**Closed-loop stepper servo motor for feed axes**

**Who needs it**
- The buyer builds feed axes for a large maker of routers and mills. Its price is renegotiated every year, and ours with it.
- The motor turns a feed screw through a coupling, or a small pulley.

**Volume and price**
- 6,000 a year.
- Aim: EUR 140 ex works, without drive, with room for 3% off each year.

**Performance**
- 16 N m holding torque; 1.2 degree full step.
- 2,000 rpm, lightly loaded.
- Position feedback of 1,000 lines a turn: channels A and B with complements, 5 V. No index; the machine homes on a switch.
- 200 N side load on the shaft, 24 mm from the mounting face.
- 200 N along the shaft, either way, while a coupling is fitted.
- No holding torque is needed when unpowered.

**It must fit**
- The buyer's drive: three phases, 4.2 A rms each, 325 V bus.
- The drive's leads: four cores, 7.5 mm outside; six cores, 6 mm outside. A pull on either must not reach the connections.
- Mounting plate: four M8 bolts on a 132 mm circle, heads on the motor's side; 85 mm H7 register, 4 mm deep.
- Coupling: 19 mm bore, 6 x 6 key to DIN 6885. The shaft reaches 39 mm from the mounting face.

**Limits**
- 210 mm behind the mounting face; 125 mm square without the lead fittings.
- Housing and lead fittings within 80 mm of the axis; leads may bend beyond.
- 11 kg.
- Case below 105 °C when holding at full current in still air at 40 °C.

**Environment**
- Workshop dust, no water jets.
- All exposed metal of the housing earthed.

**Our means**
- A medium-sized motor works: machining, grinding, presses, welding, sheet and tube work, winding, varnishing, painting, electronics assembly.
- Suppliers for forgings, extrusions, castings of all kinds, plastics, rubber, sintered parts, gears, springs and catalogue parts.

---

**1. What the brief fixes**

A 1.2 degree step is 300 steps a turn. Three phases give six current states per rotor tooth, so the rotor has 50 teeth. Torque, length and heat pull against each other: 16 N m must come from 4.2 A in 210 mm, with the case below 105 °C.

**2. Three magnet modules**

I choose a hybrid rotor: ring magnets, magnetised along the axis, between toothed steel cores.

- One magnet between two 46.5 mm cores is simplest. But each core then has 50 x 1.55 x 46.5 = 3,600 mm² of tooth faces, fed by a 58 x 25 mm ring of only 2,150 mm². The flux thins out.
- With 15.5 mm cores the tooth faces are 1,200 mm², so the magnet's flux is concentrated.

I estimate 16.2 N m for three modules. Two would give about 10.8. A fourth adds 34 mm, and the motor would reach 224 mm behind the mounting face, where 210 is allowed. So three it is.

Neighbouring magnets face like pole to like pole. The shaft is stainless 303, since magnetic steel would short the magnets.

**3. Twelve poles with unlike teeth**

At the rotor's 7.2 degree pitch, four teeth would span 24.5 degrees; only 24.1 lie between the slot mouths. So poles carry four teeth at 6.9 degrees and three at 7.2 in turn. A phase's poles are 90 degrees apart, which is 12.5 rotor teeth. The alternation makes up the half tooth, and all four coils have like polarity.

**4. Heat sets the winding**

Each pole has 36 turns of 0.95 mm wire. Four coils take about 39 m, or 0.96 ohm, so three phases lose 3 x 4.2² x 0.96 = 51 W cold and about 70 W hot. Over roughly 0.1 m² at 13 W/m²K, the case reaches about 95 °C.

A ring-shaped board joins the coil tails. Sleeved joints made by hand would cost labour on every motor, which the price talks punish.

**5. The stack is the housing**

An aluminium sleeve would look tidy. But the M8 bolts stand about 9.4 mm from the relief walls and their washers need 8. A 4 mm sleeve leaves 5.4. The 228 stator sheets therefore form the painted body, 111.5 mm square, with 18.5 mm corner reliefs.

Four M6 x 140 screws clamp the stack between two caps, with 12.4 mm of thread in aluminium. They stand beside the reliefs. A spring pin at each end clocks the caps; at 54 mm radius it would see 16 / 0.054 = about 300 N even without friction.

The sheets are varnished, so pressed interlocks and the two pins carry the earth through the body.

**6. Keeping a 0.105 mm gap open**

The bore is 62 H6, the rotor 61.79 h6. Locating the caps on the stack's punched outside would add its errors to the gap. Instead their spigots enter the honed bore itself, and each runs true to its bearing seat within 0.02 mm.

Aluminium end rings outgrow the iron when hot, so they are ground 0.045 mm below the teeth.

**7. Shaft and bearings**

The front bearing is a 6204, whose 20 mm bore passes the 19 mm shaft end; the rear is a 6203. Their centres are 136 mm apart and the side load hangs 35.5 mm ahead, so the front carries 252 N and the rear 52 N.

- On the 15.5 mm circle under the key seat, 16 N m gives 22 MPa.
- The side load bows the shaft by about 0.002 mm inside the rotor, taken as 25 mm throughout.

The front bearing is located by a retainer and a snap ring. Fixing both bearings would fight the shaft's growth, so the rear one slides against a wave washer of 45 N. The retainer's screws enter from the flange side, so the front cap comes off without loading the balls.

**8. An encoder at case temperature**

A complete bought encoder would cost more than its parts. I use a reflective read head, which sits on one side of the disc, so the disc can go on after the board. At 225 lines an inch, 1,000 lines need a track radius of 17.97 mm. The board sits on the rear cap and takes its heat: the head is rated to 115 °C, the socket to 105. A line driver on the board, opposite the socket and rated to 125 °C, sends both channels with their complements. A moulded shroud keeps the lead's cores off the disc.

**9. Leads out**

The encoder lead leaves through an M16 gland in the cover. A second gland for the motor lead would need a closed hole, so the lead would have to go through the rear cap before its plug is latched. So that lead has a moulded outlet over an open notch. Two pairs of teeth bite 0.75 mm a side into its jacket. The earth core lies in a loop and comes tight last.

**Making, at 6,000 a year**

- Front cap, rear cap, encoder cover: die-cast A380, then milled and painted. A billet for the front cap alone weighs 0.9 kg; all three castings weigh about 0.6 kg. Cast iron would add about 1 kg.
- Stator and rotor sheets: 0.5 mm M400-50A from progressive dies; bonded, then honed or ground.
- End rings and retainer: stamped.
- Shaft: turned, milled, ground between centres. Disc hub: turned.
- Insulators, outlet, saddle, shroud: moulded PA6-GF30 V0, drafted toward one parting face.
- Slot liners: cut from PET profile; wedges, labels and cover gasket: die-cut. Outlet seal: moulded nitrile.
- Connection board and encoder board: etched FR4.
- Bought: magnets, bearings, nut, washers, screws, pins, key, snap ring, gland, connectors, copper wire, code disc, read head, line driver, cable clip, earth lug.

**Assembly**

1. Stack cores, magnets and end rings on the shaft with epoxy; tighten the nut, cure, grind, balance, magnetise.
2. Press on the bearings, with the retainer behind the front one; fit the snap ring, front cap and retainer screws.
3. Fit insulators and liners to the stator, wind, push in the wedges, solder the board, varnish, hone.
4. Hold the shaft between centres and slide the stator over, so that the magnets can't pull it aside.
5. Latch the motor plug, then add wave washer, rear cap and tie screws.
6. Earth lug, saddle, seal, outlet and clip.
7. Encoder board, disc, shroud and gasket; plug in the lead, already threaded through gland and cover; close the cover. Add key and labels.

For service, the encoder is reached through four cover screws. Parting rotor and stator again needs the centring slide.

**Check against the brief**

- 16 N m: to be tested. The estimate is only 1% above it, and hot magnets lose about 0.1% of their flux a degree: the hot torque must be worked out, and the cores lengthened if it falls short.
- 1.2 degree step; 1,000 lines, A and B: met.
- 2,000 rpm: to be tested; torque falls with speed. At 16 N m for 4.2 A, the winding induces about 650 V peak between leads there, twice the bus; whether the drive can weaken the field enough has to be worked out.
- 200 N side load: missed for now. Shaft and bearings are strong enough for it, with 252 N on the front one, but where the air gap is at its smallest, the shaft's bow and the bearing's give may close it. With every limit at its worst, hot, I estimate 0.005 mm of air gap left, before any side load. How far the magnets pull the rotor aside, and how far the bearings give, has still to be worked out. Before release the fits that set the gap must be made closer by as much, which costs machining, and the side load tested. The model still has the wider fits.
- 200 N along the shaft: met; about 25 MPa in the retainer's ears. The seat is as deep as the bearing's nominal width, so a narrow bearing lets the shaft move about 0.1 mm inward first.
- Plate, coupling: met; 132 mm bolt circle, 85 h7 pilot 3.5 mm high, 19 h6 shaft reaching 39 mm, 6 x 6 key.
- Drive: the winding suits its three phases and 4.2 A, but holding at full current is missed by the power plug. With its socket it is rated to 105 °C, and it sits by the hotter winding. A rise from 51 to 70 W means copper at about 115 °C, or 125 °C should the case come to its limit. Holding on one phase's peak of 5.9 A puts twice the mean heat into its coils, so their temperature must be worked out first. Before release a pair rated to at least 125 °C must be chosen for this current and the 325 V bus, and its room under the rear cap worked out. The model still has the 105 °C pair.
- Length 190 mm of 210, flange 112 mm of 125; its corners 76 mm, lead fittings 70 mm from the axis, of 80: met.
- Mass: 9.5 to 9.8 kg estimated, so met; to be weighed.
- Case: about 95 °C, to be tested. The encoder socket has only 10 °C in hand, less what the board's own half watt adds: it and its plug must give way to a hotter-rated pair.
- Dust: to be tested. At the shaft only the bearing's shield closes the hole.
- Lead sizes: met; the outlet takes 7.5 mm, the gland 4 to 8.
- Pull on the leads, earth resistance: to be tested. The encoder cover's stops, and the cover's face where it meets them, must be kept free of paint to earth it.
- EUR 140, and 3% off each year: not costed; suppliers' prices are needed. The sleeveless stack, castings, dies, connection board and catalogue bearings serve it.

A weak spot, still open:

- The cover's flange leaves little more than 1 mm outside its screw holes. It must be made wider, for which the rear cap has room.



design.py (build123d, millimetres) builds the pieces and their assembly, and ends with product, the parts list, where each made piece names the folder of its shop programs. Its other words: bodies: what moves as one, the first standing still; joins: how the copies of a body hold; joints: a tree, each at 0 in the pose drawn; flexible: thin and springy; cables: drawn only; order: each copy with the way it comes from, and how far; show: about six seconds of the product at work; stands: false if it is held, hung or bolted down; mounted: what a wall, door or bench holds; in_place: wound, tied or threaded where it sits; yearly: how many are made in a year; spec: the ratings, loads, sizes and flows of such a product; drives: what moves each axis; tools: tool points with their payload; tolerances: datums, sizes and fits that matter, by piece. Part 1 of 2:

FILE: design.py
"""JMC 110J12160EC-1000: three-phase closed-loop hybrid stepper, 1.2 degrees, 16 N m, with a 1,000-line encoder.

Each piece has the motor's axis as its z, pointing to the shaft's end, and y upward. Stations along the axis count from the flange face.
"""
from functools import cache
from math import copysign, cos, degrees, radians, sin, tan

from build123d import *


# Frame
FLANGE_W, FLANGE_T, FLANGE_R = 112, 11, 7
STACK_W, ARM_W, RELIEF_R, LIP_R = 111.5, 74.5, 9, 3.5
FRONT_L, STACK_L, REAR_L = 22, 114, 22
MOUNT_PCD, MOUNT_D, MOUNT_MOUTH_D, PAD_D, PAD_H = 132, 9, 10.6, 17, 2  # metric 110 frame: four M8 bolts on a 132 circle
PAD_Z, PAD_FACE_D = -FLANGE_T - PAD_H, 17.5  # the pads are spot-faced flat for ISO 7089 M8 washers
PILOT_D, PILOT_H = 85, 3.5  # pilot 85 h7
POCKETS, POCKET_OUT_D, POCKET_IN_D, POCKET_DEPTH, POCKET_RIB = 6, 81, 54, 6.5, 2.2
RECESS_D, RECESS_DEPTH, LEDGE_D, LEDGE_DEPTH, SHAFT_HOLE_D = 50, 3, 46, 1.2, 25
TIE_R, TIE_ANGLE, TIE_CBORE_D = 56.5, 60, 11
TIE_D, TIE_L, TIE_HOLE_D, TIE_CBORE_DEPTH, TIE_BOSS_R, TIE_TAP = 6, 140, 6.6, 10, (6.8, 5.8), 14.5
DOWEL_D, DOWEL_L, DOWEL, DOWEL_DEPTH, DOWEL_BOSS_R = 3, 10, (14, -52.5), 6, 2.8  # spring pin ISO 8752
GROOVE_Y, GROOVE_W, GROOVE_DEPTH = 17.5, 2.5, 0.5
STACK_FRONT, STACK_REAR = -FRONT_L, -FRONT_L - STACK_L
STACK_MID, BACK = STACK_FRONT - STACK_L / 2, STACK_REAR - REAR_L
AXIS_HEIGHT = FLANGE_W / 2

# Die castings
WALL, STOCK, WEB, DRAFT_OUT, DRAFT_IN, CAST_R = 3, 0.5, 1.5, 1, 2.5, 1
SEAT_WALL, LANDS, LAND_W, LAND_T, SPIGOT_L, LEAD_IN = 3, 6, 5, 3, 2, 0.5
FRONT_FLOOR, POCKET_FLOOR, TAP_ROOM, SPOT_FACE_D = 4.5, 6.5, 2, 9.525

# Stator
SHEET, BORE_D, AIR_GAP = 0.5, 62, 0.105
POLES, POLE_ANGLE, POLE_W, SHOE_BACK, SLOT_BOTTOM, SLOT_MOUTH, SLOT_R = 12, 15, 9, 34.5, 45.5, 3.2, 0.8
# A phase's poles stand 12.5 rotor teeth apart, and have a gap and a tooth on their middle line in turn.
# So their teeth all meet the rotor's at once, and the four coils are wound and joined with like polarity.
POLE_TEETH = ((4, 6.9), (3, 7.2))  # teeth and their pitch in degrees, on alternate poles
TOOTH_W, TOOTH_H, TOOTH_FLANK = 1.55, 1.5, 0.3
INTERLOCK_R, INTERLOCK_D, INTERLOCK_H, INTERLOCK_FIT = 50.6, 2.5, 0.25, 0.01
PEG_R, PEG_ANGLES, PEG_D, PEG_L, STACK_HOLE_D = 49, (45, 195, 255), 2.9, 4, 3.1  # uneven, so that insulators and board fit one way only
STUD_D, STUD_L, STUD_HOLE_D, STUD_POST_W, LINK_EAR = 2.4, 4.2, 2.5, 2.8, 3
INSULATOR_WALL, INSULATOR_H, INSULATOR_DRAFT, SADDLE_H, SADDLE_R, GUARD_W, FUNNEL_PLAY = 1.4, 8.7, 0.8, 2.5, 1.5, 12.5, 0.05
FORKS, FORK_W, FORK_SLOT = ((34, 35.9), (45, 47.4)), 3.2, 1  # radial ends of the inner and the outer fork
LINER_T, LINER_L, SLOT_PLAY, WEDGE_W, WEDGE_T, WEDGE_R = 0.5, STACK_L + 4, 0.1, 7, 0.5, 1.5
WIRE_D, TURNS, AMPS, COIL_IN, COIL_BUILD, TAIL_R, TAIL_HOLE_D = 0.95, 36, 4.2, 36.1, (3.3, 5.7), (35.1, 45.5), 1.3
STATOR_SHEETS, SLOT_HALF = round(STACK_L / SHEET), 180 / POLES

# Rotor
TEETH, MODULES, CORE_L, MAGNET_D, MAGNET_T = 50, 3, 15.5, 58, 3
SEAT_D, GLUE_GAP, TAB_W, TAB_FLOOR, END_RING_D, END_RING_T, END_RING_BORE, END_RING_LEAD = 25, 0.06, 5, 10.3, 61.7, 1.5, 25.2, (0.4, 1)
NUT_D, NUT_T, NUT_PITCH = 38, 7, 1.5  # lock nut KM5
LOCK_RING_D, LOCK_OUT_D, LOCK_T, LOCK_TABS, LOCK_TAB_W, LOCK_TAB_R = 32, 42, 1.25, 13, 4.7, 10.5  # tab washer MB5
ROTOR_D, ROTOR_L = BORE_D - 2 * AIR_GAP, MODULES * (2 * CORE_L + MAGNET_T)
ROTOR_FRONT, ROTOR_REAR = STACK_MID + ROTOR_L / 2, STACK_MID - ROTOR_L / 2
THREAD_END, LOCK_Z = ROTOR_REAR + NUT_PITCH, ROTOR_REAR - END_RING_T - LOCK_T

# Shaft and bearings
SHAFT_D, SHAFT_END, SHAFT_STEP, SHAFT_CHAMFER, EDGE, CENTRE_D = 19, 39, 5, 1, 0.3, 4  # shaft end 19 h6
KEY_W, KEY_L, KEY_START, KEY_DEPTH = 6, 25, 11.5, 3.5  # key DIN 6885 A 6 x 6
FRONT_BEARING, REAR_BEARING = (20, 47, 14, 28.6), (17, 40, 12, 24.4)  # 6204 and 6203: bore, outside, width, inner ring
FRONT_BEARING_Z, REAR_BEARING_Z, JOURNAL_FIT = -18.5, BACK + 4.5, 0.005  # their rear faces; journals k5
SNAP_D, SNAP_OUT_D, SNAP_T, SNAP_GROOVE_W, SNAP_Z = 19.2, 22.7, 1.2, 1.3, FRONT_BEARING_Z + FRONT_BEARING[2]  # snap ring SW 20
COLLAR_D, ABUTMENT_D, ABUTMENT_L, NECK_W, NECK_DEPTH = 28, 21.5, 1, 1.1, 0.3
STUB_D, STUB_END, STUB_FLAT, STUB_FLAT_L, STUB_HOLE_D = 10, BACK - 19, 4.5, 9, 14
RETAINER_T, RETAINER_IN_D, RETAINER_OUT_D, RETAINER_R, RETAINER_ANGLES, RETAINER_EAR = 3, 41, 53, 31, (30, 150, 210, 330), 3
HUB_FACE_R, RETAINER_BOSS_R, RETAINER_CBORE_D, RETAINER_SEAT_Z, RETAINER_SCREW_L = 28.3, 3, 6.2, -5.5, 16
WAVE_IN_D, WAVE_OUT_D, WAVE_T, WAVE_GAP, WAVE_PRESS = 33, 39, 0.4, 1.5, 0.3
REAR_SEAT_RIM, REAR_SEAT_FLOOR = REAR_BEARING_Z + REAR_BEARING[2] - STACK_REAR, REAR_BEARING_Z - WAVE_GAP - STACK_REAR  # from the rear cap's joint face

# Fits: the pilot (h7) and spigots slide in, the front seat is H6 and the rear bearing floats in G6
PILOT_R, SPIGOT_R, SMALL_LEAD_IN = PILOT_D / 2 - 0.01, BORE_D / 2 - 0.01, 0.3
FRONT_SEAT_D, REAR_SEAT_D = FRONT_BEARING[1] + 0.01, REAR_BEARING[1] + 0.02
PILOT_LIMITS, SPIGOT_LIMITS, COAXIAL = [-0.015, 0.02], [-0.01, 0.02], 0.02  # 85 h7 and 62 h7 on the sizes as drawn; each spigot runs true to its seat
FRONT_SEAT_LIMITS, REAR_SEAT_LIMITS = [-0.01, 0.006], [-0.011, 0.005]  # 47 H6 and 40 G6 on the sizes as drawn
FRONT_JOURNAL_LIMITS, REAR_JOURNAL_LIMITS = [-0.003, 0.006], [-0.004, 0.004]  # 20 k5 and 17 k5 on the sizes as drawn

# Encoder and its cover
COVER_D, COVER_L, COVER_EDGE_R, COVER_ARM_W, COVER_ARM_L, COVER_ARM_R, COVER_FLANGE_T = 80, 30.5, 1.5, 59, 88, 3.5, 3.5
COVER_LIP, BOSS_R = 1.2, (2.2, 1.5)  # the flange's margin round the drum; the boss's corners outside and inside
COVER_SCREW_R, COVER_SCREW_ANGLE, COVER_SCREW_D, COVER_SCREW_L, COVER_HOLE_D = 47.5, 57, 4, 10, 4.5
BOSS_W, BOSS_TOP, GLAND_Z, GLAND_SEAT, GLAND_SEAT_D = 28, 43, -174.5, 42.3, 20
BOSS_WALL, RIM_H, RIM_T, RIM_PLAY, COVER_BOSS_H, COVER_STOP_D, COVER_TAP, COVER_DRILL = 4.5, 3, 2, 0.3, 5, 7.5, 6.5, 7.7
GLAND_D, GLAND_PITCH, GLAND_THREAD_L, GLAND_AF, GLAND_H = 16, 1.5, 8, 19, 24.5  # gland M16 x 1.5
GLAND_HEXAGONS, GLAND_CORNER_R, GLAND_DOME_R = ((2, 7, 20), (8, 19.5, 5)), 10.7, 5  # body and nut: from, to, turn
GASKET_T, GASKET_GAP, GASKET_NOTCH = 1.5, 1.2, (14.5, 22.5)  # free and squeezed
BOARD_T, ENCODER_D, ENCODER_HOLE_D, ENCODER_TURN, POST_R, POST_D, POST_H = 1.6, 66, 14, 135, 28, 7, 4
TRACK_R, HEAD_SIZE, HEAD_GAP, DISC_D, DISC_T = 17.97, (4, 4, 1.05), 1.35, 41, 0.5  # 1,000 lines at 225 an inch
HUB_D, HUB_L, HUB_FLANGE_D, HUB_FLANGE_T, HUB_NOSE_D, HUB_NOSE_L, HUB_SCREW_Z, HUB_SCREW_L = 18, 8.5, 24, 1.5, 14, 1.5, -5, 4
SHROUD_STEPS, SHROUD_WALL, SHROUD_EAR_W, SHROUD_EAR_T = ((44, 5.6), (22, 14.6)), 1.5, 7.5, 2  # inside diameter and depth over the disc and over the hub
SIGNAL_Y, SIGNAL_PITCH, SIGNAL_SIZE, SIGNAL_FLOOR = -27, 2, (13.9, 4.5, 6), 1.5  # JST PH, six ways
DRIVER_Y, DRIVER_SIZE = 28, (9.9, 6, 1.75)  # SO-16, over its leads
COVER_Z, ENCODER_Z = BACK - GASKET_GAP, BACK - POST_H
DISC_Z = ENCODER_Z - BOARD_T - HEAD_SIZE[2] - HEAD_GAP

# Motor lead and its outlet
OUTLET_Z, OUTLET_W, OUTLET_REAR, OUTLET_FRONT, OUTLET_H, OUTLET_SKIRT = -143, 33, 14.5, 11.5, 12, 4.5
OUTLET_TOP_W, OUTLET_TOP_REAR, OUTLET_TOP_FRONT, OUTLET_SCREW_X, SCALLOP_D, OUTLET_SEAT = 18, 3.5, 10.5, 13, 6.6, 4
OUTLET_WALL, PILLAR_WALL, FOOT_D, OUTLET_PAD, PAD_RIB_R, PAD_RIB_Y, OUTLET_TAP, OUTLET_DRILL = 2, 1.3, 5.2, 50.8, 3, 50.7, 6.6, 7.4
NOTCH_W, NOTCH_FOOT, SEAL_MARGIN, EARTH_X, EARTH_Z, EARTH_TAP, EARTH_DRILL = 14, 45, 0.3, 11, -151.5, 5.1, 5.9
LUG_D, LUG_T, LUG_L, LUG_H, LUG_TURN = 5.5, 0.8, 6, 2, 170
GRIP_D, GRIP_T, GRIP_X, GRIP_W, GRIP_GAP = 6, 1.8, (1.8, 5.4), 13, 0.2  # two pairs of teeth bite 0.75 a side into the lead's jacket
SADDLE_W, SADDLE_TOOTH_W, SADDLE_TONGUE, SADDLE_KEY_H, SADDLE_PLAY = 17.4, 16, 3, 2.5, 0.15
LINK_OUT_D, LINK_IN_D, POWER_Y, POWER_PITCH, POWER_SIZE, POWER_PEG = 96, 66.4, 40.5, 3, (12.65, 9.9, 4.4), (4.3, 3)  # Micro-Fit 3.0, three ways
PLUG_SIZE, PLUG_NOSE, LATCH_W, LATCH_TOP, SOCKET_Y = (9.85, 7, 5.3), (8.8, 7, 3.2), 3.2, 7.3, POWER_Y - 1
LEAD_D, LEAD_H, SIGNAL_LEAD_D = 7.5, 4.5, 6
CLIP_D, CLIP_W, CLIP_T, CLIP_X, CLIP_H = 6.5, 6, 0.5, -21, 4.4
BUSH_D, BUSH_SQUEEZE, BUSH_START, BUSH_LIP_D, BUSH_LIP_L, CORE_D, SIGNAL_CORE_D = 10.2, 0.5, 7, 11.3, 1.8, 1.8, 1.1
LINK_Z, OUTLET_Y = STACK_REAR - INSULATOR_H, STACK_W / 2

# Labels: length along the motor, height, station and height of the middle
DATA_LABEL, WARNING_LABEL, LABEL_T, LABEL_R = (31, 52, -70, -2.5), (15, 26.5, -30.5, -2.5), 0.2, 1.5
M3, M3_HOLE, BOARD_HOLE_D = 3, 3.4, 3.2
WASHER_M6, WASHER_M4, WASHER_M3 = (6.1, 9.9, 1.6), (4.1, 7, 1.2), (3.1, 5.6, 1)  # DIN 7980: bore, outside, thickness

UP = (Align.CENTER, Align.CENTER, Align.MIN)
DOWN = (Align.CENTER, Align.CENTER, Align.MAX)


def polar(r, angle):
    return r * cos(radians(angle)), r * sin(radians(angle))


def ring_of(r, count, start):
    return [polar(r, start + k * 360 / count) for k in range(count)]


def lean(depth, draft):
    return depth * tan(radians(draft))


def in_slot(r, t):
    """A point r along a pole and t beside it, seen from the middle of the next slot."""
    return r * cos(radians(SLOT_HALF)) + t * sin(radians(SLOT_HALF)), r * sin(radians(SLOT_HALF)) - t * cos(radians(SLOT_HALF))


def both_sides(points):
    return [*points, *[(x, -y) for x, y in reversed(points) if abs(y) > 1e-6]]


TIES, MOUNTS = ring_of(TIE_R, 4, TIE_ANGLE), ring_of(MOUNT_PCD / 2, 4, 45)
COVER_SCREWS, POSTS = ring_of(COVER_SCREW_R, 4, COVER_SCREW_ANGLE), ring_of(POST_R, 4, 0)
RETAINER_SCREWS, PEGS = [polar(RETAINER_R, a) for a in RETAINER_ANGLES], [polar(PEG_R, a) for a in PEG_ANGLES]
INTERLOCKS, STUD_HOLES, BOARD_HOLES = ring_of(INTERLOCK_R, 4, 0), [(-x, y) for x, y in PEGS], ring_of(POST_R, 4, ENCODER_TURN)
OUTLET_SCREWS = [(0, -OUTLET_SCREW_X), (0, OUTLET_SCREW_X)]
OUTLET_HOLES = [(x, OUTLET_Z) for _, x in OUTLET_SCREWS]
POLE_ANGLES = [POLE_ANGLE + k * 360 / POLES for k in range(POLES)]
SLOT_ANGLES = [a - SLOT_HALF for a in POLE_ANGLES]
SHOE_TIP = SHOE_BACK / cos(radians(SLOT_HALF)) - lean(SLOT_MOUTH / 2, SLOT_HALF)
WEDGE_X = SHOE_TIP + (SLOT_PLAY + LINER_T) / cos(radians(SLOT_HALF)) + 0.02


# ---------------------------------------------------------------- outlines
def cross_corners(width, arm, lip, root):
    """The twelve corners of a cross, each with its radius."""
    quarter = [(width / 2, arm / 2, lip), (arm / 2, arm / 2, root), (arm / 2, width / 2, lip)]
    return [(*tuple(Vector(x, y).rotate(Axis.Z, 90 * k))[:2], r) for k in range(4) for x, y, r in quarter]


def rounded(corners):
    """A face through corners (x, y, radius)."""
    with BuildSketch() as outline:
        Polygon(*[c[:2] for c in corners], align=None)
        for x, y, r in corners:
            if r:
                fillet(outline.vertices().sort_by_distance((x, y, 0))[0], r)
    return outline.sketch


def faces_of(polygons):
    return [Face(Wire.make_polygon(points)) for points in polygons]


def body_corners(grow=0):
    """The body's section, with its four corner reliefs."""
    return cross_corners(STACK_W + 2 * grow, ARM_W + 2 * grow, max(LIP_R + grow, 2), RELIEF_R - grow)


def slot_corners():
    side = [(BORE_D / 2 - 1, SLOT_MOUTH / 2, 0), (SHOE_TIP, SLOT_MOUTH / 2, 0),
            (*in_slot(SHOE_BACK, POLE_W / 2), SLOT_R), (*in_slot(SLOT_BOTTOM, POLE_W / 2), SLOT_R)]
    return [*[(x, -y, r) for x, y, r in side], (SLOT_BOTTOM / cos(radians(SLOT_HALF)), 0, 0), *side[::-1]]


def tooth_gaps(radius, teeth, way):
    """The trapezoid between each tooth and the next; way is 1 in a bore and -1 on a rotor."""
    half, flank = degrees(TOOTH_W / 2 / radius), degrees(TOOTH_FLANK / radius)
    edges = zip([a + half for a in teeth], [a - half for a in (*teeth[1:], teeth[0] + 360)])
    return [[polar(radius - way * TOOTH_H / 2, a - flank / 2), polar(radius + way * TOOTH_H, a + flank),
             polar(radius + way * TOOTH_H, b - flank), polar(radius - way * TOOTH_H / 2, b + flank / 2)][::way] for a, b in edges]


def stator_gaps():
    kinds = [POLE_TEETH[k % 2] for k in range(POLES)]
    return tooth_gaps(BORE_D / 2, [pole + (i - (n - 1) / 2) * pitch for pole, (n, pitch) in zip(POLE_ANGLES, kinds) for i in range(n)], 1)


def rotor_gaps():
    """The teeth stand a quarter pitch off the key tab, so a sheet that is turned over is half a pitch out."""
    return tooth_gaps(ROTOR_D / 2, [90 + (k + 0.25) * 360 / TEETH for k in range(TEETH)], -1)


def groove_corners():
    x = -STACK_W / 2
    return [(x + GROOVE_DEPTH, GROOVE_Y - GROOVE_W / 4), (x + GROOVE_DEPTH, GROOVE_Y + GROOVE_W / 4), (x, GROOVE_Y + GROOVE_W / 2), (x, GROOVE_Y - GROOVE_W / 2)]


def cover_flange_corners():
    return cross_corners(COVER_ARM_L, COVER_ARM_W, COVER_ARM_R, 0)


def cover_outline(wall=0, top=BOSS_TOP):
    """The cover's drum with the gland boss, or the room inside it."""
    with BuildSketch() as outline:
        Circle(COVER_D / 2 - wall)
        Rectangle(BOSS_W - 2 * wall, top, align=(Align.CENTER, Align.MIN))
        fillet(outline.vertices().filter_by(lambda v: v.Y > COVER_D / 4), BOSS_R[bool(wall)])
    return outline.sketch


def cover_flange_outline():
    with BuildSketch() as outline:
        add(rounded(cover_flange_corners()))
        Circle(COVER_D / 2 + COVER_LIP)
    return outline.sketch


def drafted(sketch, z0, z1, draft, radius=0):
    """The sketch at z0, drawn to z1 and narrowing by the draft, with its far edge rounded."""
    with BuildPart() as solid:
        for face in sketch.faces():
            face = face if face.normal_at().Z * (z1 - z0) > 0 else -face
            extrude(Pos(0, 0, z0) * face, amount=abs(z1 - z0), taper=draft)
        if radius:
            fillet(solid.edges().group_by(Axis.Z)[-1 if z1 > z0 else 0], radius)
    return solid.part


def pin(d, z0, z1, draft=DRAFT_IN, radius=0):
    """A drafted boss or core pin, d across at z0."""
    with BuildSketch() as section:
        Circle(d / 2)
    return drafted(section.sketch, z0, z1, draft, radius)


def turned(profile):
    """A solid of revolution through (radius, z)."""
    with BuildPart() as solid:
        with BuildSketch(Plane.XZ):
            Polygon(*profile, align=None)
        revolve(axis=Axis.Z)
    return solid.part


def drilled(d, z0, z1, chamfer=0):
    """A hole from z0 to z1, with a chamfer at its mouth."""
    way = 1 if z1 > z0 else -1
    mouth = [(d / 2 + chamfer, z0 - way), (d / 2 + chamfer, z0), (d / 2, z0 + way * chamfer)] if chamfer else [(d / 2, z0 - way)]
    return turned([(0, z0 - way), *mouth, (d / 2, z1), (0, z1)])


def tapped(d, pitch, z0, thread, depth, angle=118):
    """A blind hole, tapped for thread and drilled for depth, with a drill of that point angle."""
    way, core = (1 if depth > 0 else -1), (d - pitch) / 2
    return turned([(0, z0 - way), (d / 2, z0 - way), (d / 2, z0 + thread), (core, z0 + thread), (core, z0 + depth), (0, z0 + depth + way * lean(core, 90 - angle / 2))])


def cap_room(tie_boss_r, top=STACK_W, ribs=()):
    """The hollow of an end cap at its joint face. The tie screws' bosses fill one corner of each arm."""
    with BuildSketch() as room:
        add(rounded(body_corners(-WALL)))
        with Locations(*[(x + copysign(tie_boss_r, x), y + copysign(tie_boss_r, y)) for x, y in TIES]):
            RectangleRounded(4 * tie_boss_r, 4 * tie_boss_r, tie_boss_r, mode=Mode.SUBTRACT)
        with Locations(DOWEL):
            Circle(DOWEL_BOSS_R, mode=Mode.SUBTRACT)
        with Locations((0, top)):
            Rectangle(STACK_W, STACK_W, align=(Align.CENTER, Align.MIN), mode=Mode.SUBTRACT)
        for x, _ in ribs:
            with Locations((x, PAD_RIB_Y)):
                Circle(PAD_RIB_R, mode=Mode.SUBTRACT)
        offset(amount=-2)
        offset(amount=2)
    return room.sketch


def widening(sketch, z0, z1, draft=1.5):
    """The sketch at z0, growing by the draft toward its root at z1."""
    with BuildSketch() as root:
        add(sketch)
        offset(amount=lean(abs(z1 - z0), draft))
    return drafted(root.sketch, z1, z0, draft)


def bearing_hub(bearing_d, floor, rim, tip, bosses=()):
    """The tube round a bearing, from the cap's floor to its rim. Six ribs go on to the tip as the lands that enter the stator's bore."""
    with BuildSketch() as section:
        Circle(bearing_d / 2 + SEAT_WALL)
        with PolarLocations(0, LANDS, POLE_ANGLE):
            RectangleRounded(BORE_D / 2 + STOCK, LAND_W, CAST_R, align=(Align.MIN, Align.CENTER))
        for a in bosses:
            with Locations(polar(RETAINER_R / 2, a)):
                SlotCenterToCenter(RETAINER_R, 2 * RETAINER_BOSS_R, rotation=a)
        offset(amount=2)
        offset(amount=-2)
    with BuildPart() as hub:
        add(widening(section.sketch, tip, floor))
        add(pin(BORE_D - 2 * LAND_T, tip, rim), mode=Mode.SUBTRACT)
        for a in bosses:
            with Locations(polar(RETAINER_R, a)):
                add(pin(SPOT_FACE_D - 0.1, tip, rim), mode=Mode.SUBTRACT)
    return hub.part


def faces_at(part, z):
    return part.faces().filter_by(Plane.XY).filter_by(lambda f: abs(f.center().Z - z) < 1e-3)


def root_edges(part, z):
    """The edges where a wall stands on the floor at z."""
    floor = faces_at(part, z).sort_by(SortBy.AREA)[-1]
    return max(floor.inner_wires(), key=lambda wire: wire.length).edges()


def spigot_cut(face, way):
    """What the cutter takes off a cap's joint face and lands; way points into the stack."""
    r, inner, tip = SPIGOT_R, BORE_D / 2 - LAND_T - 2, face + way * SPIGOT_L
    return turned([(r, face), (FLANGE_W, face), (FLANGE_W, tip + way), (inner, tip + way), (inner, tip), (r - LEAD_IN, tip), (r, tip - way * LEAD_IN)])


# ---------------------------------------------------------------- housing
@cache
def front_cap_casting():
    face, joint = STOCK, STACK_FRONT - STOCK
    with BuildSketch() as flange:
        RectangleRounded(FLANGE_W, FLANGE_W, FLANGE_R)
    with BuildSketch() as pockets:
        Circle(POCKET_OUT_D / 2)
        Circle(POCKET_IN_D / 2, mode=Mode.SUBTRACT)
        with PolarLocations(0, POCKETS):
            Rectangle(PILOT_D, POCKET_RIB, align=(Align.MIN, Align.CENTER), mode=Mode.SUBTRACT)
        fillet(pockets.vertices(), 2)
    with BuildPart() as cap:
        with Locations((0, 0, face)):
            Cylinder(FLANGE_W, FLANGE_T + STOCK, align=DOWN)
        add(drafted(rounded(body_corners((FLANGE_W - STACK_W) / 2)), face, joint, DRAFT_OUT))
        fillet(root_edges(cap.part, -FLANGE_T), 1.5 * CAST_R)
        add(drafted(flange.sketch, face, joint, DRAFT_OUT), mode=Mode.INTERSECT)
        with Locations(*MOUNTS):
            add(pin(PAD_D, -FLANGE_T, PAD_Z - STOCK, 5, 0.5))
        add(pin(PILOT_D + 3 * STOCK, face, PILOT_H + STOCK))
        fillet(root_edges(cap.part, face), 0.8)
        # Room for the coil ends, and the hub in it
        add(drafted(cap_room(TIE_BOSS_R[0]), joint, -FRONT_FLOOR, DRAFT_IN, CAST_R), mode=Mode.SUBTRACT)
        add(pin(PILOT_D + 4, -FRONT_FLOOR, -POCKET_FLOOR, 30))
        fillet(root_edges(cap.part, -FRONT_FLOOR), CAST_R)
        add(bearing_hub(FRONT_BEARING[1], -POCKET_FLOOR, FRONT_BEARING_Z - STOCK, joint - SPIGOT_L, RETAINER_ANGLES))
        fillet(root_edges(cap.part, -POCKET_FLOOR), CAST_R)
        add(pin(FRONT_BEARING[1] - STOCK, FRONT_BEARING_Z - STOCK, FRONT_BEARING_Z + FRONT_BEARING[2] - STOCK, 2, CAST_R), mode=Mode.SUBTRACT)
        add(pin(RETAINER_IN_D, FRONT_BEARING_Z + FRONT_BEARING[2] - STOCK, PILOT_H - RECESS_DEPTH - WALL, 10, CAST_R), mode=Mode.SUBTRACT)
        # Pockets and recess in the pilot
        add(drafted(pockets.sketch, PILOT_H + STOCK, PILOT_H - POCKET_DEPTH, 4, CAST_R), mode=Mode.SUBTRACT)
        add(pin(RECESS_D, PILOT_H + STOCK, PILOT_H - LEDGE_DEPTH, 8, CAST_R / 2), mode=Mode.SUBTRACT)
        add(pin(LEDGE_D, PILOT_H - LEDGE_DEPTH, PILOT_H - RECESS_DEPTH, 8, CAST_R), mode=Mode.SUBTRACT)
        # The holes are cored up to a web, and drilled through it. The mounting holes keep their draft, and are narrowest at the pad
        with Locations(*MOUNTS):
            add(pin(MOUNT_MOUTH_D, face, PAD_Z - STOCK + WEB, 4, CAST_R), mode=Mode.SUBTRACT)
        with Locations(*TIES):
            add(pin(TIE_CBORE_D - 0.3, face, -TIE_CBORE_DEPTH + STOCK, 2, CAST_R), mode=Mode.SUBTRACT)
            add(pin(TIE_HOLE_D - 0.5, joint, -TIE_CBORE_DEPTH - 1, 3, CAST_R), mode=Mode.SUBTRACT)
    return cap.part


def make_front_cap():
    """Flange, pilot and front bearing seat. The flange face and pilot are cut bright."""
    with BuildPart() as cap:
        add(front_cap_casting())
        add(turned([(PILOT_R, 0), (FLANGE_W, 0), (FLANGE_W, PILOT_H + 1), (0, PILOT_H + 1), (0, PILOT_H),
                    (PILOT_R - LEAD_IN, PILOT_H), (PILOT_R, PILOT_H - LEAD_IN)]), mode=Mode.SUBTRACT)
        add(drilled(SHAFT_HOLE_D, PILOT_H - RECESS_DEPTH, -FRONT_FLOOR), mode=Mode.SUBTRACT)
        with Locations(*MOUNTS):
            add(drilled(MOUNT_D, 0, PAD_Z - 1), mode=Mode.SUBTRACT)
            with Locations((0, 0, PAD_Z)):
                Cylinder(PAD_FACE_D / 2, 1, align=DOWN, mode=Mode.SUBTRACT)
        with Locations(*TIES):
            add(drilled(TIE_CBORE_D, 0, -TIE_CBORE_DEPTH, LEAD_IN), mode=Mode.SUBTRACT)
            add(drilled(TIE_HOLE_D, 0, STACK_FRONT - 1), mode=Mode.SUBTRACT)
        # Joint face, spigot, bearing seat, retainer screws and dowel
        add(spigot_cut(STACK_FRONT, -1), mode=Mode.SUBTRACT)
        with Locations((0, 0, FRONT_BEARING_Z)):
            Cylinder(HUB_FACE_R, FRONT_L, align=DOWN, mode=Mode.SUBTRACT)
            with Locations(*RETAINER_SCREWS):
                Cylinder(SPOT_FACE_D / 2, FRONT_L, align=DOWN, mode=Mode.SUBTRACT)
        add(drilled(FRONT_SEAT_D, FRONT_BEARING_Z, FRONT_BEARING_Z + FRONT_BEARING[2], LEAD_IN), mode=Mode.SUBTRACT)
        # The retainer screws' seats start on the pockets' floors, clear of the hub ring's wall
        with Locations(*RETAINER_SCREWS):
            add(drilled(RETAINER_CBORE_D, PILOT_H, RETAINER_SEAT_Z), mode=Mode.SUBTRACT)
            add(drilled(M3_HOLE, RETAINER_SEAT_Z, FRONT_BEARING_Z - 1), mode=Mode.SUBTRACT)
        with Locations(DOWEL):
            add(drilled(DOWEL_D, STACK_FRONT, STACK_FRONT + DOWEL_DEPTH + 1, SMALL_LEAD_IN), mode=Mode.SUBTRACT)
    return cap.part


@cache
def rear_cap_casting():
    """From its joint face at z = 0 backward."""
    floor, rim = -REAR_L + WALL, REAR_SEAT_RIM
    with BuildSketch() as rim_outline:
        add(cover_outline(WALL + RIM_PLAY, BOSS_TOP - BOSS_WALL - RIM_PLAY))
    with BuildSketch() as pad:
        with Locations((0, OUTLET_Y + STOCK + 0.2 - WALL / 2)):
            RectangleRounded(OUTLET_W + 2, WALL, CAST_R)
    with BuildPart() as cap:
        add(drafted(rounded(body_corners()), STOCK, -REAR_L, DRAFT_OUT, CAST_R))
        add(drafted(pad.sketch, STOCK, -REAR_L, DRAFT_OUT))
        # Room for the coil ends and the connection board, and the hub in it
        add(drafted(cap_room(TIE_BOSS_R[1], OUTLET_PAD, OUTLET_HOLES), STOCK, floor, DRAFT_IN, CAST_R), mode=Mode.SUBTRACT)
        add(bearing_hub(REAR_BEARING[1], floor, rim + STOCK, SPIGOT_L + STOCK))
        fillet(root_edges(cap.part, floor), CAST_R)
        add(pin(REAR_BEARING[1] - STOCK, rim + STOCK, floor + STOCK, 2, CAST_R), mode=Mode.SUBTRACT)
        with Locations(*COVER_SCREWS):
            add(pin(2 * COVER_SCREW_D + 1, floor, floor + COVER_BOSS_H, 3, CAST_R))
        with Locations(*TIES):
            add(pin(TIE_D - 1.4, STOCK, -TIE_TAP, 2.5, CAST_R), mode=Mode.SUBTRACT)
        # Rim that centres and clocks the cover, and posts for the encoder board
        add(drafted(rim_outline.sketch, -REAR_L, -REAR_L - RIM_H, 5, 0.5))
        add(pin(COVER_D - 2 * (WALL + RIM_PLAY + RIM_T), -REAR_L - RIM_H, -REAR_L, 6, CAST_R), mode=Mode.SUBTRACT)
        with Locations(*POSTS):
            add(pin(POST_D, -REAR_L, -REAR_L - POST_H - STOCK, 3))
        with Locations(*COVER_SCREWS):
            add(pin(COVER_STOP_D, -REAR_L, -REAR_L - GASKET_GAP, 5))
        fillet([edge for back in faces_at(cap.part, -REAR_L) for wire in back.inner_wires() for edge in wire.edges()], CAST_R / 2)
    return cap.part


def make_rear_cap():
    floor, rim = REAR_SEAT_FLOOR, REAR_SEAT_RIM
    with BuildPart() as cap:
        add(rear_cap_casting())
        # Joint face, spigot, bearing seat and holes
        add(spigot_cut(0, 1), mode=Mode.SUBTRACT)
        with Locations((0, 0, rim)):
            Cylinder(HUB_FACE_R, REAR_L, align=UP, mode=Mode.SUBTRACT)
        add(drilled(REAR_SEAT_D, rim, floor, LEAD_IN), mode=Mode.SUBTRACT)
        add(drilled(STUB_HOLE_D, floor, -REAR_L - 1), mode=Mode.SUBTRACT)
        with Locations(*TIES):
            add(tapped(TIE_D, 1, 0, -TIE_TAP, -TIE_TAP - TAP_ROOM), mode=Mode.SUBTRACT)
        with Locations(DOWEL):
            add(drilled(DOWEL_D, 0, -DOWEL_DEPTH - 1, SMALL_LEAD_IN), mode=Mode.SUBTRACT)
        with Locations(*[(x, y, -REAR_L - POST_H) for x, y in POSTS]):
            Cylinder(POST_D, 1, align=DOWN, mode=Mode.SUBTRACT)
            Cylinder(M3 / 2, POST_H + WALL + 1, align=UP, mode=Mode.SUBTRACT)
        # Flat for the lead outlet. Its notch is open to the joint face, so the cap slides on and off past the mated power plug
        with BuildSketch(Plane.ZX.offset(OUTLET_Y)):
            Rectangle(4 * REAR_L, OUTLET_W + 4)
        extrude(amount=2, mode=Mode.SUBTRACT)
        with Locations((0, NOTCH_FOOT, WALL - REAR_L)):
            Box(NOTCH_W, STACK_W / 2, REAR_L, align=(Align.CENTER, Align.MIN, Align.MIN), mode=Mode.SUBTRACT)
        # The holes for cover, outlet and earth are blind, so that none passes a gasket by
        with Locations(*COVER_SCREWS):
            add(tapped(COVER_SCREW_D, 0.7, -REAR_L - GASKET_GAP, COVER_TAP, COVER_DRILL, 180), mode=Mode.SUBTRACT)
        with Locations(Plane.ZX.offset(OUTLET_Y)), Locations(*[(z - STACK_REAR, x) for x, z in OUTLET_HOLES]):
            add(tapped(M3, 0.5, 0, -OUTLET_TAP, -OUTLET_DRILL, 180), mode=Mode.SUBTRACT)
        with Locations(Plane.ZX.offset(OUTLET_Y)), Locations((EARTH_Z - STACK_REAR, EARTH_X)):
            add(tapped(M3, 0.5, 0, -EARTH_TAP, -EARTH_DRILL, 180), mode=Mode.SUBTRACT)
    return cap.part


@cache
def cover_casting():
    """From its joint face at z = 0 backward."""
    with BuildPart() as cover:
        add(drafted(cover_flange_outline(), STOCK, -COVER_FLANGE_T, 3))
        add(drafted(cover_outline(), STOCK, -COVER_L, DRAFT_OUT, COVER_EDGE_R))
        fillet(cover.faces().filter_by(Plane.XY).sort_by(Axis.Z)[1].inner_wires().edges(), 0.6)
        add(drafted(cover_outline(WALL, BOSS_TOP - BOSS_WALL), STOCK, -COVER_L + WALL, 1.8, CAST_R), mode=Mode.SUBTRACT)
    return cover.part


def make_encoder_cover():
    with BuildPart() as cover:
        add(cover_casting())
        Cylinder(COVER_D, 1, align=UP, mode=Mode.SUBTRACT)
        with Locations(*COVER_SCREWS):
            Cylinder(COVER_HOLE_D / 2, 2 * COVER_FLANGE_T + 1, mode=Mode.SUBTRACT)
        # Seat and thread for the gland
        with BuildSketch(Plane.ZX.offset(GLAND_SEAT)):
            with Locations((GLAND_Z - COVER_Z, 0)):
                Circle(GLAND_SEAT_D / 2)
        extrude(amount=2, mode=Mode.SUBTRACT)
        with BuildSketch(Plane.ZX.offset(GLAND_SEAT)):
            with Locations((GLAND_Z - COVER_Z, 0)):
                Circle(GLAND_D / 2)
        extrude(amount=-BOSS_WALL - 2, mode=Mode.SUBTRACT)
    return cover.part


def make_cover_gasket():
    """It clears the four stops on the rear cap, which limit its squeeze"""
    with BuildPart() as gasket:
        with BuildSketch():
            add(cover_flange_outline())
            add(cover_outline(WALL, BOSS_TOP - BOSS_WALL), mode=Mode.SUBTRACT)
            with PolarLocations(0, 4, COVER_SCREW_ANGLE), Locations((COVER_SCREW_R - COVER_STOP_D / 2 - LEAD_IN, 0)):
                RectangleRounded(*GASKET_NOTCH, 1, align=(Align.MIN, Align.CENTER), mode=Mode.SUBTRACT)
        extrude(amount=GASKET_T)
    return gasket.part


def hood(wall=0):
    """The outlet's outside, or the room inside it. It stands on z = 0 about its screws; the lead leaves toward +x."""
    slope = wall * 0.4
    rows = [(-bool(wall), OUTLET_REAR, OUTLET_FRONT, OUTLET_W), (OUTLET_SKIRT - slope, OUTLET_REAR - 0.15, OUTLET_FRONT - 0.3, OUTLET_W - 0.3),
            (OUTLET_H - wall, OUTLET_TOP_REAR + wall * 0.7, OUTLET_TOP_FRONT, OUTLET_TOP_W + wall)]
    with BuildPart() as solid:
        for z, rear, front, width in rows:
            with BuildSketch(Plane.XY.offset(z)):
                with Locations(((front - rear) / 2, 0)):
                    RectangleRounded(front + rear - 2 * wall, width - 2 * wall, 1)
        loft(ruled=True)
    return solid.part


def arch(d, x0, x1):
    """A doorway round the lead, from x0 to x1, a little wider at the foot."""
    with BuildPart() as door:
        with BuildSketch(Plane.YZ.offset(x0)):
            with BuildLine():
                top = ThreePointArc((d / 2, LEAD_H), (0, LEAD_H + d / 2), (-d / 2, LEAD_H))
                Polyline(top @ 1, (-d / 2 - 0.2, 0), (d / 2 + 0.2, 0), top @ 0)
            make_face()
        extrude(amount=x1 - x0, dir=(1, 0, 0))
    return door.part


def scallops(wall=0):
    """The recesses for the outlet's two screw heads, or the pillars round them."""
    with BuildSketch() as recesses:
        with GridLocations(0, 2 * OUTLET_SCREW_X + SCALLOP_D, 1, 2):
            SlotCenterToCenter(SCALLOP_D, SCALLOP_D + 0.3 + 2 * wall, rotation=90)
    return drafted(recesses.sketch, OUTLET_H, -1 if wall else OUTLET_SEAT, DRAFT_OUT)


def grip_teeth(width, root, tip):
    """Two teeth across the lead, hollowed to grip it if they reach it."""
    with BuildSketch() as section:
        with Locations(*[(x, 0) for x in GRIP_X]):
            Rectangle(GRIP_T, width)
    with BuildPart() as teeth:
        add(drafted(section.sketch, root, tip, DRAFT_OUT))
        with BuildSketch(Plane.YZ):
            with Locations((0, LEAD_H)):
                Circle(GRIP_D / 2)
        extrude(amount=OUTLET_FRONT, mode=Mode.SUBTRACT)
    return teeth.part


def make_lead_outlet():
    with BuildPart() as room:
        add(hood(OUTLET_WALL))
        add(scallops(PILLAR_WALL), mode=Mode.SUBTRACT)
    with BuildPart() as outlet:
        add(hood())
        add(room.part, mode=Mode.SUBTRACT)
        add(arch(BUSH_D, OUTLET_FRONT - 2 * OUTLET_WALL, OUTLET_FRONT + 1), mode=Mode.SUBTRACT)
        add(scallops(), mode=Mode.SUBTRACT)
        # The upper jaw of the cord grip
        add(grip_teeth(GRIP_W, OUTLET_H - OUTLET_WALL, LEAD_H + GRIP_GAP / 2))
        # Two feet carry the screws' force and limit the seal's squeeze
        with Locations(*OUTLET_SCREWS):
            add(pin(FOOT_D, 0, -GASKET_GAP, DRAFT_OUT))
            Cylinder(M3_HOLE / 2, 2 * OUTLET_SEAT, mode=Mode.SUBTRACT)
    return outlet.part


def make_lead_saddle():
    """The cord grip's lower jaw. It bridges the rear cap's notch with two tongues in it, and its keys stand between the outlet's teeth"""
    middle, pitch, top = sum(GRIP_X) / 2, GRIP_X[1] - GRIP_X[0], LEAD_H - GRIP_GAP / 2
    with BuildSketch() as plate, Locations((middle, 0)):
        Rectangle(pitch + GRIP_T + 2 * SADDLE_PLAY, SADDLE_W)
    with BuildSketch() as cheeks, Locations((middle, 0)), GridLocations(0, GRIP_W - GRIP_T, 1, 2):
        Rectangle(pitch, GRIP_T)
    with BuildSketch() as keys, Locations((middle, 0)), GridLocations(0, GRIP_W - GRIP_T, 1, 2):
        Rectangle(pitch - GRIP_T - SADDLE_PLAY, GRIP_T - 2 * SADDLE_PLAY)
    with BuildPart() as saddle:
        add(drafted(plate.sketch, -GASKET_GAP, 0, DRAFT_OUT))
        add(grip_teeth(NOTCH_W - 2 * SADDLE_PLAY, -GASKET_GAP, -GASKET_GAP - SADDLE_TONGUE))
        add(grip_teeth(SADDLE_TOOTH_W, 0, top))
        add(drafted(cheeks.sketch, 0, top, DRAFT_OUT))
        add(drafted(keys.sketch, top, top + SADDLE_KEY_H, 5))
    return saddle.part


def make_outlet_seal():
    """A gasket under the outlet, and a bush that its doorway squeezes onto the lead. It is threaded over the lead's free end"""
    rear, front, lug = BACK + WALL - OUTLET_Z, GRIP_X[1] + GRIP_T / 2 + SEAL_MARGIN, LUG_D + 2 * SEAL_MARGIN
    with BuildSketch() as window:
        for start, width in ((rear, NOTCH_W), (GRIP_X[0] - GRIP_T / 2 - SEAL_MARGIN, SADDLE_W)):
            with Locations((front, 0)):
                Rectangle(front - start, width + 2 * SEAL_MARGIN, align=(Align.MAX, Align.CENTER))
        with Locations((rear, 0)):
            Rectangle(EARTH_Z - OUTLET_Z + lug / 2 - rear, EARTH_X + lug / 2, align=(Align.MIN, Align.MIN))
        fillet(window.vertices(), 0.5)
    with BuildPart() as seal:
        with BuildSketch(Plane.XY.offset(-(GASKET_T + GASKET_GAP) / 2)):
            with Locations(((OUTLET_FRONT - OUTLET_REAR) / 2, 0)):
                RectangleRounded(OUTLET_FRONT + OUTLET_REAR, OUTLET_W, 1)
            add(window.sketch, mode=Mode.SUBTRACT)
            with Locations(*OUTLET_SCREWS):
                Circle(FOOT_D / 2 + 0.1, mode=Mode.SUBTRACT)
        extrude(amount=GASKET_T)
        add(arch(BUSH_D + BUSH_SQUEEZE, BUSH_START + BUSH_LIP_L, OUTLET_FRONT))
        add(arch(BUSH_LIP_D, BUSH_START, BUSH_START + BUSH_LIP_L))
        with BuildSketch(Plane.YZ):
            with Locations((0, LEAD_H)):
                Circle(LEAD_D / 2)
        extrude(amount=OUTLET_FRONT, mode=Mode.SUBTRACT)
    return seal.part


def make_label(size):
    with BuildPart() as label:
        with BuildSketch():
            RectangleRounded(size[0], size[1], LABEL_R)
        extrude(amount=LABEL_T)
    return label.part


def make_data_label():
    return make_label(DATA_LABEL)


def make_warning_label():
    return make_label(WARNING_LABEL)


# ---------------------------------------------------------------- stator
def make_stator_lamination():
    """Its edge is the body's outside."""
    with BuildPart() as sheet:
        with BuildSketch():
            add(rounded(body_corners()))
            Polygon(*groove_corners(), align=None, mode=Mode.SUBTRACT)
            Circle(BORE_D / 2, mode=Mode.SUBTRACT)
            with PolarLocations(0, POLES, POLE_ANGLE - SLOT_HALF):
                add(rounded(slot_corners()), mode=Mode.SUBTRACT)
            add(faces_of(stator_gaps()), mode=Mode.SUBTRACT)
            with Locations(*TIES):
                Circle(TIE_HOLE_D / 2, mode=Mode.SUBTRACT)
            with Locations(*PEGS):
                Circle(STACK_HOLE_D / 2, mode=Mode.SUBTRACT)
            with Locations(DOWEL):
                Circle(DOWEL_D / 2, mode=Mode.SUBTRACT)
        extrude(amount=SHEET)
        # Each half-sheared peg is pressed into the next sheet's pit. Their flanks are bare, so they also carry the earth through the stack
        with Locations(*INTERLOCKS):
            Cylinder((INTERLOCK_D + INTERLOCK_FIT) / 2, SHEET + INTERLOCK_H, align=UP)
            Cylinder(INTERLOCK_D / 2, INTERLOCK_H, align=UP, mode=Mode.SUBTRACT)
    return sheet.part


def make_end_insulator():
    """Lies on the stack at z = 0: a ring, and for each pole a saddle and a guard that keep the coil off the iron"""
    corner = cos(radians(SLOT_HALF))
    with BuildSketch() as outside:
        RegularPolygon((SLOT_BOTTOM + INSULATOR_WALL + 0.1) / corner, POLES, rotation=POLE_ANGLE - SLOT_HALF)
        fillet(outside.vertices(), 6)
    with BuildSketch() as inside:
        RegularPolygon(SLOT_BOTTOM / corner, POLES, rotation=POLE_ANGLE - SLOT_HALF)
    with BuildSketch() as guard:
        with Locations((SHOE_BACK - INSULATOR_WALL / 2 - 0.05, 0)):
            Rectangle(INSULATOR_WALL + 0.1, GUARD_W)
    with BuildSketch() as forks:
        for r0, r1 in FORKS:
            with Locations(((r0 + r1) / 2, 0)):
                Rectangle(r1 - r0, FORK_W)
    with BuildSketch() as slots, Locations((sum(TAIL_R) / 2, 0)):
        Rectangle(TAIL_R[1] - TAIL_R[0] + FORK_SLOT, FORK_SLOT)
    with BuildSketch() as post:
        Circle(STUD_POST_W / 2)
        Rectangle(PEG_R - FORKS[1][1] + 0.5, STUD_POST_W, align=(Align.MAX, Align.CENTER))
    with BuildPart() as ramp:
        back = SHOE_BACK - INSULATOR_WALL / 2
        for z, nose in ((0, BORE_D / 2 + FUNNEL_PLAY), (INSULATOR_H, SHOE_BACK - INSULATOR_WALL - 0.2)):
            with BuildSketch(Plane.XY.offset(z)), Locations((back, 0)):
                Rectangle(back - nose, INSULATOR_WALL - 2 * lean(z, INSULATOR_DRAFT), align=(Align.MAX, Align.CENTER))
        loft(ruled=True)
    with BuildPart() as pole:
        with BuildSketch(Plane.YZ.offset(SHOE_BACK - INSULATOR_WALL / 2)) as saddle:
            Trapezoid(POLE_W, SADDLE_H, 90 - DRAFT_OUT, align=(Align.CENTER, Align.MIN))
            fillet(saddle.vertices().group_by(Axis.Y)[-1], SADDLE_R)
        extrude(amount=SLOT_BOTTOM - SHOE_BACK + INSULATOR_WALL)
        add(drafted(guard.sketch, 0, INSULATOR_H, INSULATOR_DRAFT))
    with BuildPart() as insulator:
        add(drafted(outside.sketch, 0, INSULATOR_H, INSULATOR_DRAFT))
        add(widening(inside.sketch, 0, INSULATOR_H, INSULATOR_DRAFT), mode=Mode.SUBTRACT)
        with PolarLocations(0, POLES, POLE_ANGLE):
            add(pole.part)
            # Two forks a pole, in whose slots the winder leaves the coil's tails standing under the board's holes
            add(drafted(forks.sketch, 0, INSULATOR_H, INSULATOR_DRAFT))
            add(widening(slots.sketch, SADDLE_H, INSULATOR_H, INSULATOR_DRAFT), mode=Mode.SUBTRACT)
        # Ramps on the poles between the cap's lands lead the rotor into the bore
        with PolarLocations(0, POLES - LANDS, POLE_ANGLES[1]):
            add(ramp.part)
        # Pegs go into the stack, and the studs over them into the connection board, before its holes meet the tails
        with Locations(*[Location((x, y, 0), (0, 0, a)) for (x, y), a in zip(PEGS, PEG_ANGLES)]):
            with Locations((-0.6, 0, 0)):
                Box(PEG_D + 2.6, PEG_D + 2, INSULATOR_WALL, align=UP)
            add(pin(PEG_D, 0, -PEG_L, DRAFT_OUT, 0.5))
            add(drafted(post.sketch, 0, INSULATOR_H, INSULATOR_DRAFT))
            add(pin(STUD_D, INSULATOR_H, INSULATOR_H + STUD_L, INSULATOR_DRAFT, 0.8))
    return insulator.part


def liner_corners(inset=0):
    """The liner's outer face from edge to edge, or the face that lies so far inside it."""
    off, slant = SLOT_PLAY + inset, cos(radians(SLOT_HALF))
    side, bottom = POLE_W / 2 + off, SLOT_BOTTOM - off
    return both_sides([(SHOE_TIP + off / slant, SLOT_MOUTH / 2), in_slot(SHOE_BACK + off, side), in_slot(bottom, side), (bottom / slant, 0)])


def make_slot_liner():
    """A polyester channel. Its lips lie under the wedge and its ends stand out, which keeps the coils 2.5 mm from the iron"""
    faces = [[(*p, r * (0 < k < len(side) - 1)) for k, p in enumerate(side)] for side, r in ((liner_corners(), SLOT_R), (liner_corners(LINER_T), SLOT_R - LINER_T))]
    with BuildPart() as liner:
        with BuildSketch():
            add(rounded(faces[0][::-1] + faces[1]))
        extrude(amount=LINER_L / 2, both=True)
    return liner.part


def make_slot_wedge():
    """Shuts the slot's mouth between the liner's lips and the coils"""
    with BuildPart() as wedge:
        with BuildSketch():
            RectangleRounded(LINER_L, WEDGE_W, WEDGE_R)
        extrude(amount=WEDGE_T)
    return wedge.part


def make_coil():
    """The turns round the pole on +x, drawn as their envelope, with both tails"""
    width, length = POLE_W + 2 * (SLOT_PLAY + LINER_T), STACK_L + 2 * SADDLE_H
    with BuildPart() as coil:
        for r, build in zip((COIL_IN, SLOT_BOTTOM - SLOT_PLAY - LINER_T), COIL_BUILD):
            with BuildSketch(Plane.YZ.offset(r)):
                RectangleRounded(width + 2 * build, length + 2 * build, SADDLE_R + build)
        loft(ruled=True)
        with BuildSketch(Plane.YZ):
            RectangleRounded(width, length, (length - LINER_L) / 2)
        extrude(amount=SLOT_BOTTOM, mode=Mode.SUBTRACT)
        chamfer(coil.faces().sort_by(Axis.X)[-1].inner_wires().edges(), SLOT_R - LINER_T)
        for r, way, build in zip(TAIL_R, (1, -1), COIL_BUILD):
            start = (r + 3 * way, 0, -(length + build) / 2)
            with BuildLine():
                FilletPolyline(start, (r, 0, start[2]), (r, 0, -STACK_L / 2 - INSULATOR_H - BOARD_T - 1), radius=WIRE_D)
            with BuildSketch(Plane(start, z_dir=(1, 0, 0))):
                Circle(WIRE_D / 2)
            sweep()
    return coil.part


def link_outline():
    with BuildSketch() as outline:
        Circle(LINK_OUT_D / 2)
        with Locations(*STUD_HOLES):
            Circle(LINK_EAR)
        fillet(outline.vertices().filter_by(lambda v: abs(Vector(v).length - LINK_OUT_D / 2) < 0.01 and abs(v.Y) > 0.01), 1.5)
    return outline.sketch

def make_connection_board():
    """Joins the coils in three chains of four, and these in a star. Its ears sit on the insulator's studs, which take the plug's push"""
    with BuildPart() as board:
        with BuildSketch():
            add(link_outline())
            with Locations(*STUD_HOLES):
                Circle(STUD_HOLE_D / 2, mode=Mode.SUBTRACT)
            Circle(LINK_IN_D / 2, mode=Mode.SUBTRACT)
            with Locations(*[polar(r, a) for a in POLE_ANGLES for r in TAIL_R]):
                Circle(TAIL_HOLE_D / 2, mode=Mode.SUBTRACT)
            with Locations((0, POWER_Y + POWER_PEG[0])):
                Circle(POWER_PEG[1] / 2, mode=Mode.SUBTRACT)
        extrude(amount=BOARD_T)
    return board.part


# ---------------------------------------------------------------- rotor
def keyed_bore():
    with BuildSketch() as bore:
        Circle((SEAT_D + GLUE_GAP) / 2)
        with Locations((0, TAB_FLOOR + 0.2)):
            Rectangle(TAB_W - GLUE_GAP, SEAT_D, align=(Align.CENTER, Align.MIN), mode=Mode.SUBTRACT)
    return bore.sketch


def make_rotor_lamination():
    with BuildPart() as sheet:
        with BuildSketch():
            Circle(ROTOR_D / 2)
            add(faces_of(rotor_gaps()), mode=Mode.SUBTRACT)
            add(keyed_bore(), mode=Mode.SUBTRACT)
        extrude(amount=SHEET / 2, both=True)
    return sheet.part


def make_ring(outside, bore, thickness):
    with BuildPart() as ring:
        with BuildSketch():
            Circle(outside / 2)
            Circle(bore / 2, mode=Mode.SUBTRACT)
        extrude(amount=thickness)
    return ring.part


def end_ring_rim():
    """Aluminium grows more than the cores when hot, so the rim is ground to below their teeth."""
    depth, length = END_RING_LEAD
    return [(END_RING_D / 2, 0), (END_RING_D / 2, END_RING_T - length), (END_RING_D / 2 - depth, END_RING_T)]


def make_end_ring():
    """Spreads the nut's and the collar's pressure over the cores, which lie on z = 0. Its tapered rim covers their teeth and leads them into the bore"""
    return turned([(END_RING_BORE / 2, 0), *end_ring_rim(), (END_RING_BORE / 2, END_RING_T)])


def shaft_steps():
    """Diameter and rear end of each step, from the output end."""
    shoulder = REAR_BEARING_Z + REAR_BEARING[2]
    return [(SHAFT_D, SHAFT_STEP), (FRONT_BEARING[0] + JOURNAL_FIT, FRONT_BEARING_Z), (COLLAR_D, ROTOR_FRONT + END_RING_T), (SEAT_D, shoulder + ABUTMENT_L),
            (ABUTMENT_D, shoulder), (REAR_BEARING[0] + JOURNAL_FIT, REAR_BEARING_Z - 0.7), (STUB_D, STUB_END)]


def shaft_profile():
    """Radius and station of each corner, with a lead-in on every step that something is pushed over."""
    (end, step), (journal, bearing), (collar, ring), (seat, nut), (abutment, shoulder), (rear, wall), (stub, tail) = [(d / 2, z) for d, z in shaft_steps()]
    return [(end - SHAFT_CHAMFER, SHAFT_END), (end, SHAFT_END - SHAFT_CHAMFER), (end, step), (journal, step - 2 * LEAD_IN), (journal, bearing),
            (collar - EDGE, bearing), (collar, bearing - EDGE), (collar, ring + EDGE), (collar - EDGE, ring), (seat, ring),
            (seat, nut + SHAFT_CHAMFER), (seat - SHAFT_CHAMFER, nut), (abutment, nut), (abutment, shoulder + EDGE), (abutment - EDGE, shoulder),
            (rear, shoulder), (rear, wall + LEAD_IN), (rear - LEAD_IN, wall), (stub, wall), (stub, tail + EDGE), (stub - EDGE, tail)]


def shaft_necks():
    """Diameter and rear end of the grinding relief at each shoulder that something seats on."""
    steps = shaft_steps()
    return [(steps[1][0], steps[1][1]), (steps[3][0], steps[2][1] - NECK_W), (steps[5][0], steps[4][1] - NECK_W)]


def make_shaft():
    """Non-magnetic, so that it doesn't short the magnets."""
    point = lean(CENTRE_D / 2, 60)
    with BuildPart() as shaft:
        add(turned([(0, SHAFT_END - point), (CENTRE_D / 2, SHAFT_END), *shaft_profile(), (CENTRE_D / 2, STUB_END), (0, STUB_END + point)]))
        for d, z in shaft_necks():
            with Locations((0, 0, z)):
                add(make_ring(d + 1, d - 2 * NECK_DEPTH, NECK_W), mode=Mode.SUBTRACT)
        with Locations((0, 0, SNAP_Z)):
            add(make_ring(SNAP_OUT_D, SNAP_D, SNAP_GROOVE_W), mode=Mode.SUBTRACT)
        with BuildSketch(Plane.ZX.offset(SHAFT_D / 2 - KEY_DEPTH)):
            with Locations((KEY_START + KEY_L / 2, 0)):
                SlotOverall(KEY_L, KEY_W)
        extrude(amount=KEY_W, mode=Mode.SUBTRACT)
        with BuildSketch(Plane.ZX.offset(TAB_FLOOR)):
            with Locations(((ROTOR_FRONT + REAR_BEARING_Z) / 2, 0)):
                SlotCenterToCenter(ROTOR_FRONT - REAR_BEARING_Z, TAB_W)
        extrude(amount=TAB_W, mode=Mode.SUBTRACT)
        with Locations((0, STUB_FLAT, STUB_END)):
            Box(STUB_D, 1, STUB_FLAT_L, align=(Align.CENTER, Align.MIN, Align.MIN), mode=Mode.SUBTRACT)
    return shaft.part


def retainer_outline():
    with BuildSketch() as outline:
        Circle(RETAINER_OUT_D / 2)
        for a in RETAINER_ANGLES:
            with Locations(polar(RETAINER_R / 2, a)):
                SlotCenterToCenter(RETAINER_R, 2 * RETAINER_EAR, rotation=a)
        fillet(outline.vertices().filter_by(lambda v: abs(Vector(v).length - RETAINER_OUT_D / 2) < 0.01 and abs(v.Y) > 0.01), 1.5)
    return outline.sketch


def make_bearing_retainer():
    """Shuts the front bearing's outer ring in its seat and takes a push on the shaft. Its ears are tapped for screws from the flange side"""
    with BuildPart() as retainer:
        with BuildSketch():
            add(retainer_outline())
            Circle(RETAINER_IN_D / 2, mode=Mode.SUBTRACT)
            with Locations(*RETAINER_SCREWS):
                Circle(M3 / 2, mode=Mode.SUBTRACT)
        extrude(amount=RETAINER_T)
    return retainer.part


# ---------------------------------------------------------------- encoder
def hub_profile():
    """The disc lies on z = 0, round the nose."""
    bore, nose, c = STUB_D / 2 + 0.01, HUB_NOSE_D / 2 - 0.02, 0.3
    return [(bore, HUB_NOSE_L - c), (bore + c, HUB_NOSE_L), (nose - c, HUB_NOSE_L), (nose, HUB_NOSE_L - c), (nose, 0), (HUB_FLANGE_D / 2, 0), (HUB_FLANGE_D / 2, -HUB_FLANGE_T),
            (HUB_D / 2, -HUB_FLANGE_T), (HUB_D / 2, -HUB_L), (bore, -HUB_L)]


def make_disc_hub():
    with BuildPart() as hub:
        add(turned(hub_profile()))
        with BuildSketch(Plane.ZX):
            with Locations((HUB_SCREW_Z, 0)):
                Circle(M3 / 2)
        extrude(amount=HUB_D, mode=Mode.SUBTRACT)
    return hub.part


def make_encoder_board():
    """The bare board that carries read head, line driver and socket"""
    with BuildPart() as board:
        with BuildSketch():
            Circle(ENCODER_D / 2)
            Circle(ENCODER_HOLE_D / 2, mode=Mode.SUBTRACT)
            with Locations(*BOARD_HOLES):
                Circle(BOARD_HOLE_D / 2, mode=Mode.SUBTRACT)
        extrude(amount=BOARD_T)
    return board.part


def shroud_body(wall):
    """The room round the disc and its hub, or the shroud's outside, so much further out."""
    (wide, low), (narrow, high) = SHROUD_STEPS
    with BuildPart() as body:
        add(pin(wide + 2 * wall, 0, low + wall, DRAFT_OUT, 0.5 + wall))
        add(pin(narrow + 2 * wall, low + wall, high + wall, DRAFT_OUT, 0.5 + wall))
        fillet(root_edges(body.part, low + wall), 0.5 + SHROUD_WALL - wall)
    return body.part


def make_disc_shroud():
    """Stands on the encoder board and shuts disc, hub and stub away from the lead's cores"""
    with BuildSketch() as ears:
        SlotCenterToCenter(2 * POST_R, SHROUD_EAR_W)
    with BuildPart() as shroud:
        add(shroud_body(SHROUD_WALL))
        add(drafted(ears.sketch, 0, SHROUD_EAR_T, DRAFT_OUT))
        add(shroud_body(0), mode=Mode.SUBTRACT)
        with Locations(*POSTS[::2]):
            Cylinder(M3_HOLE / 2, SHROUD_EAR_T, align=UP, mode=Mode.SUBTRACT)
    return shroud.part
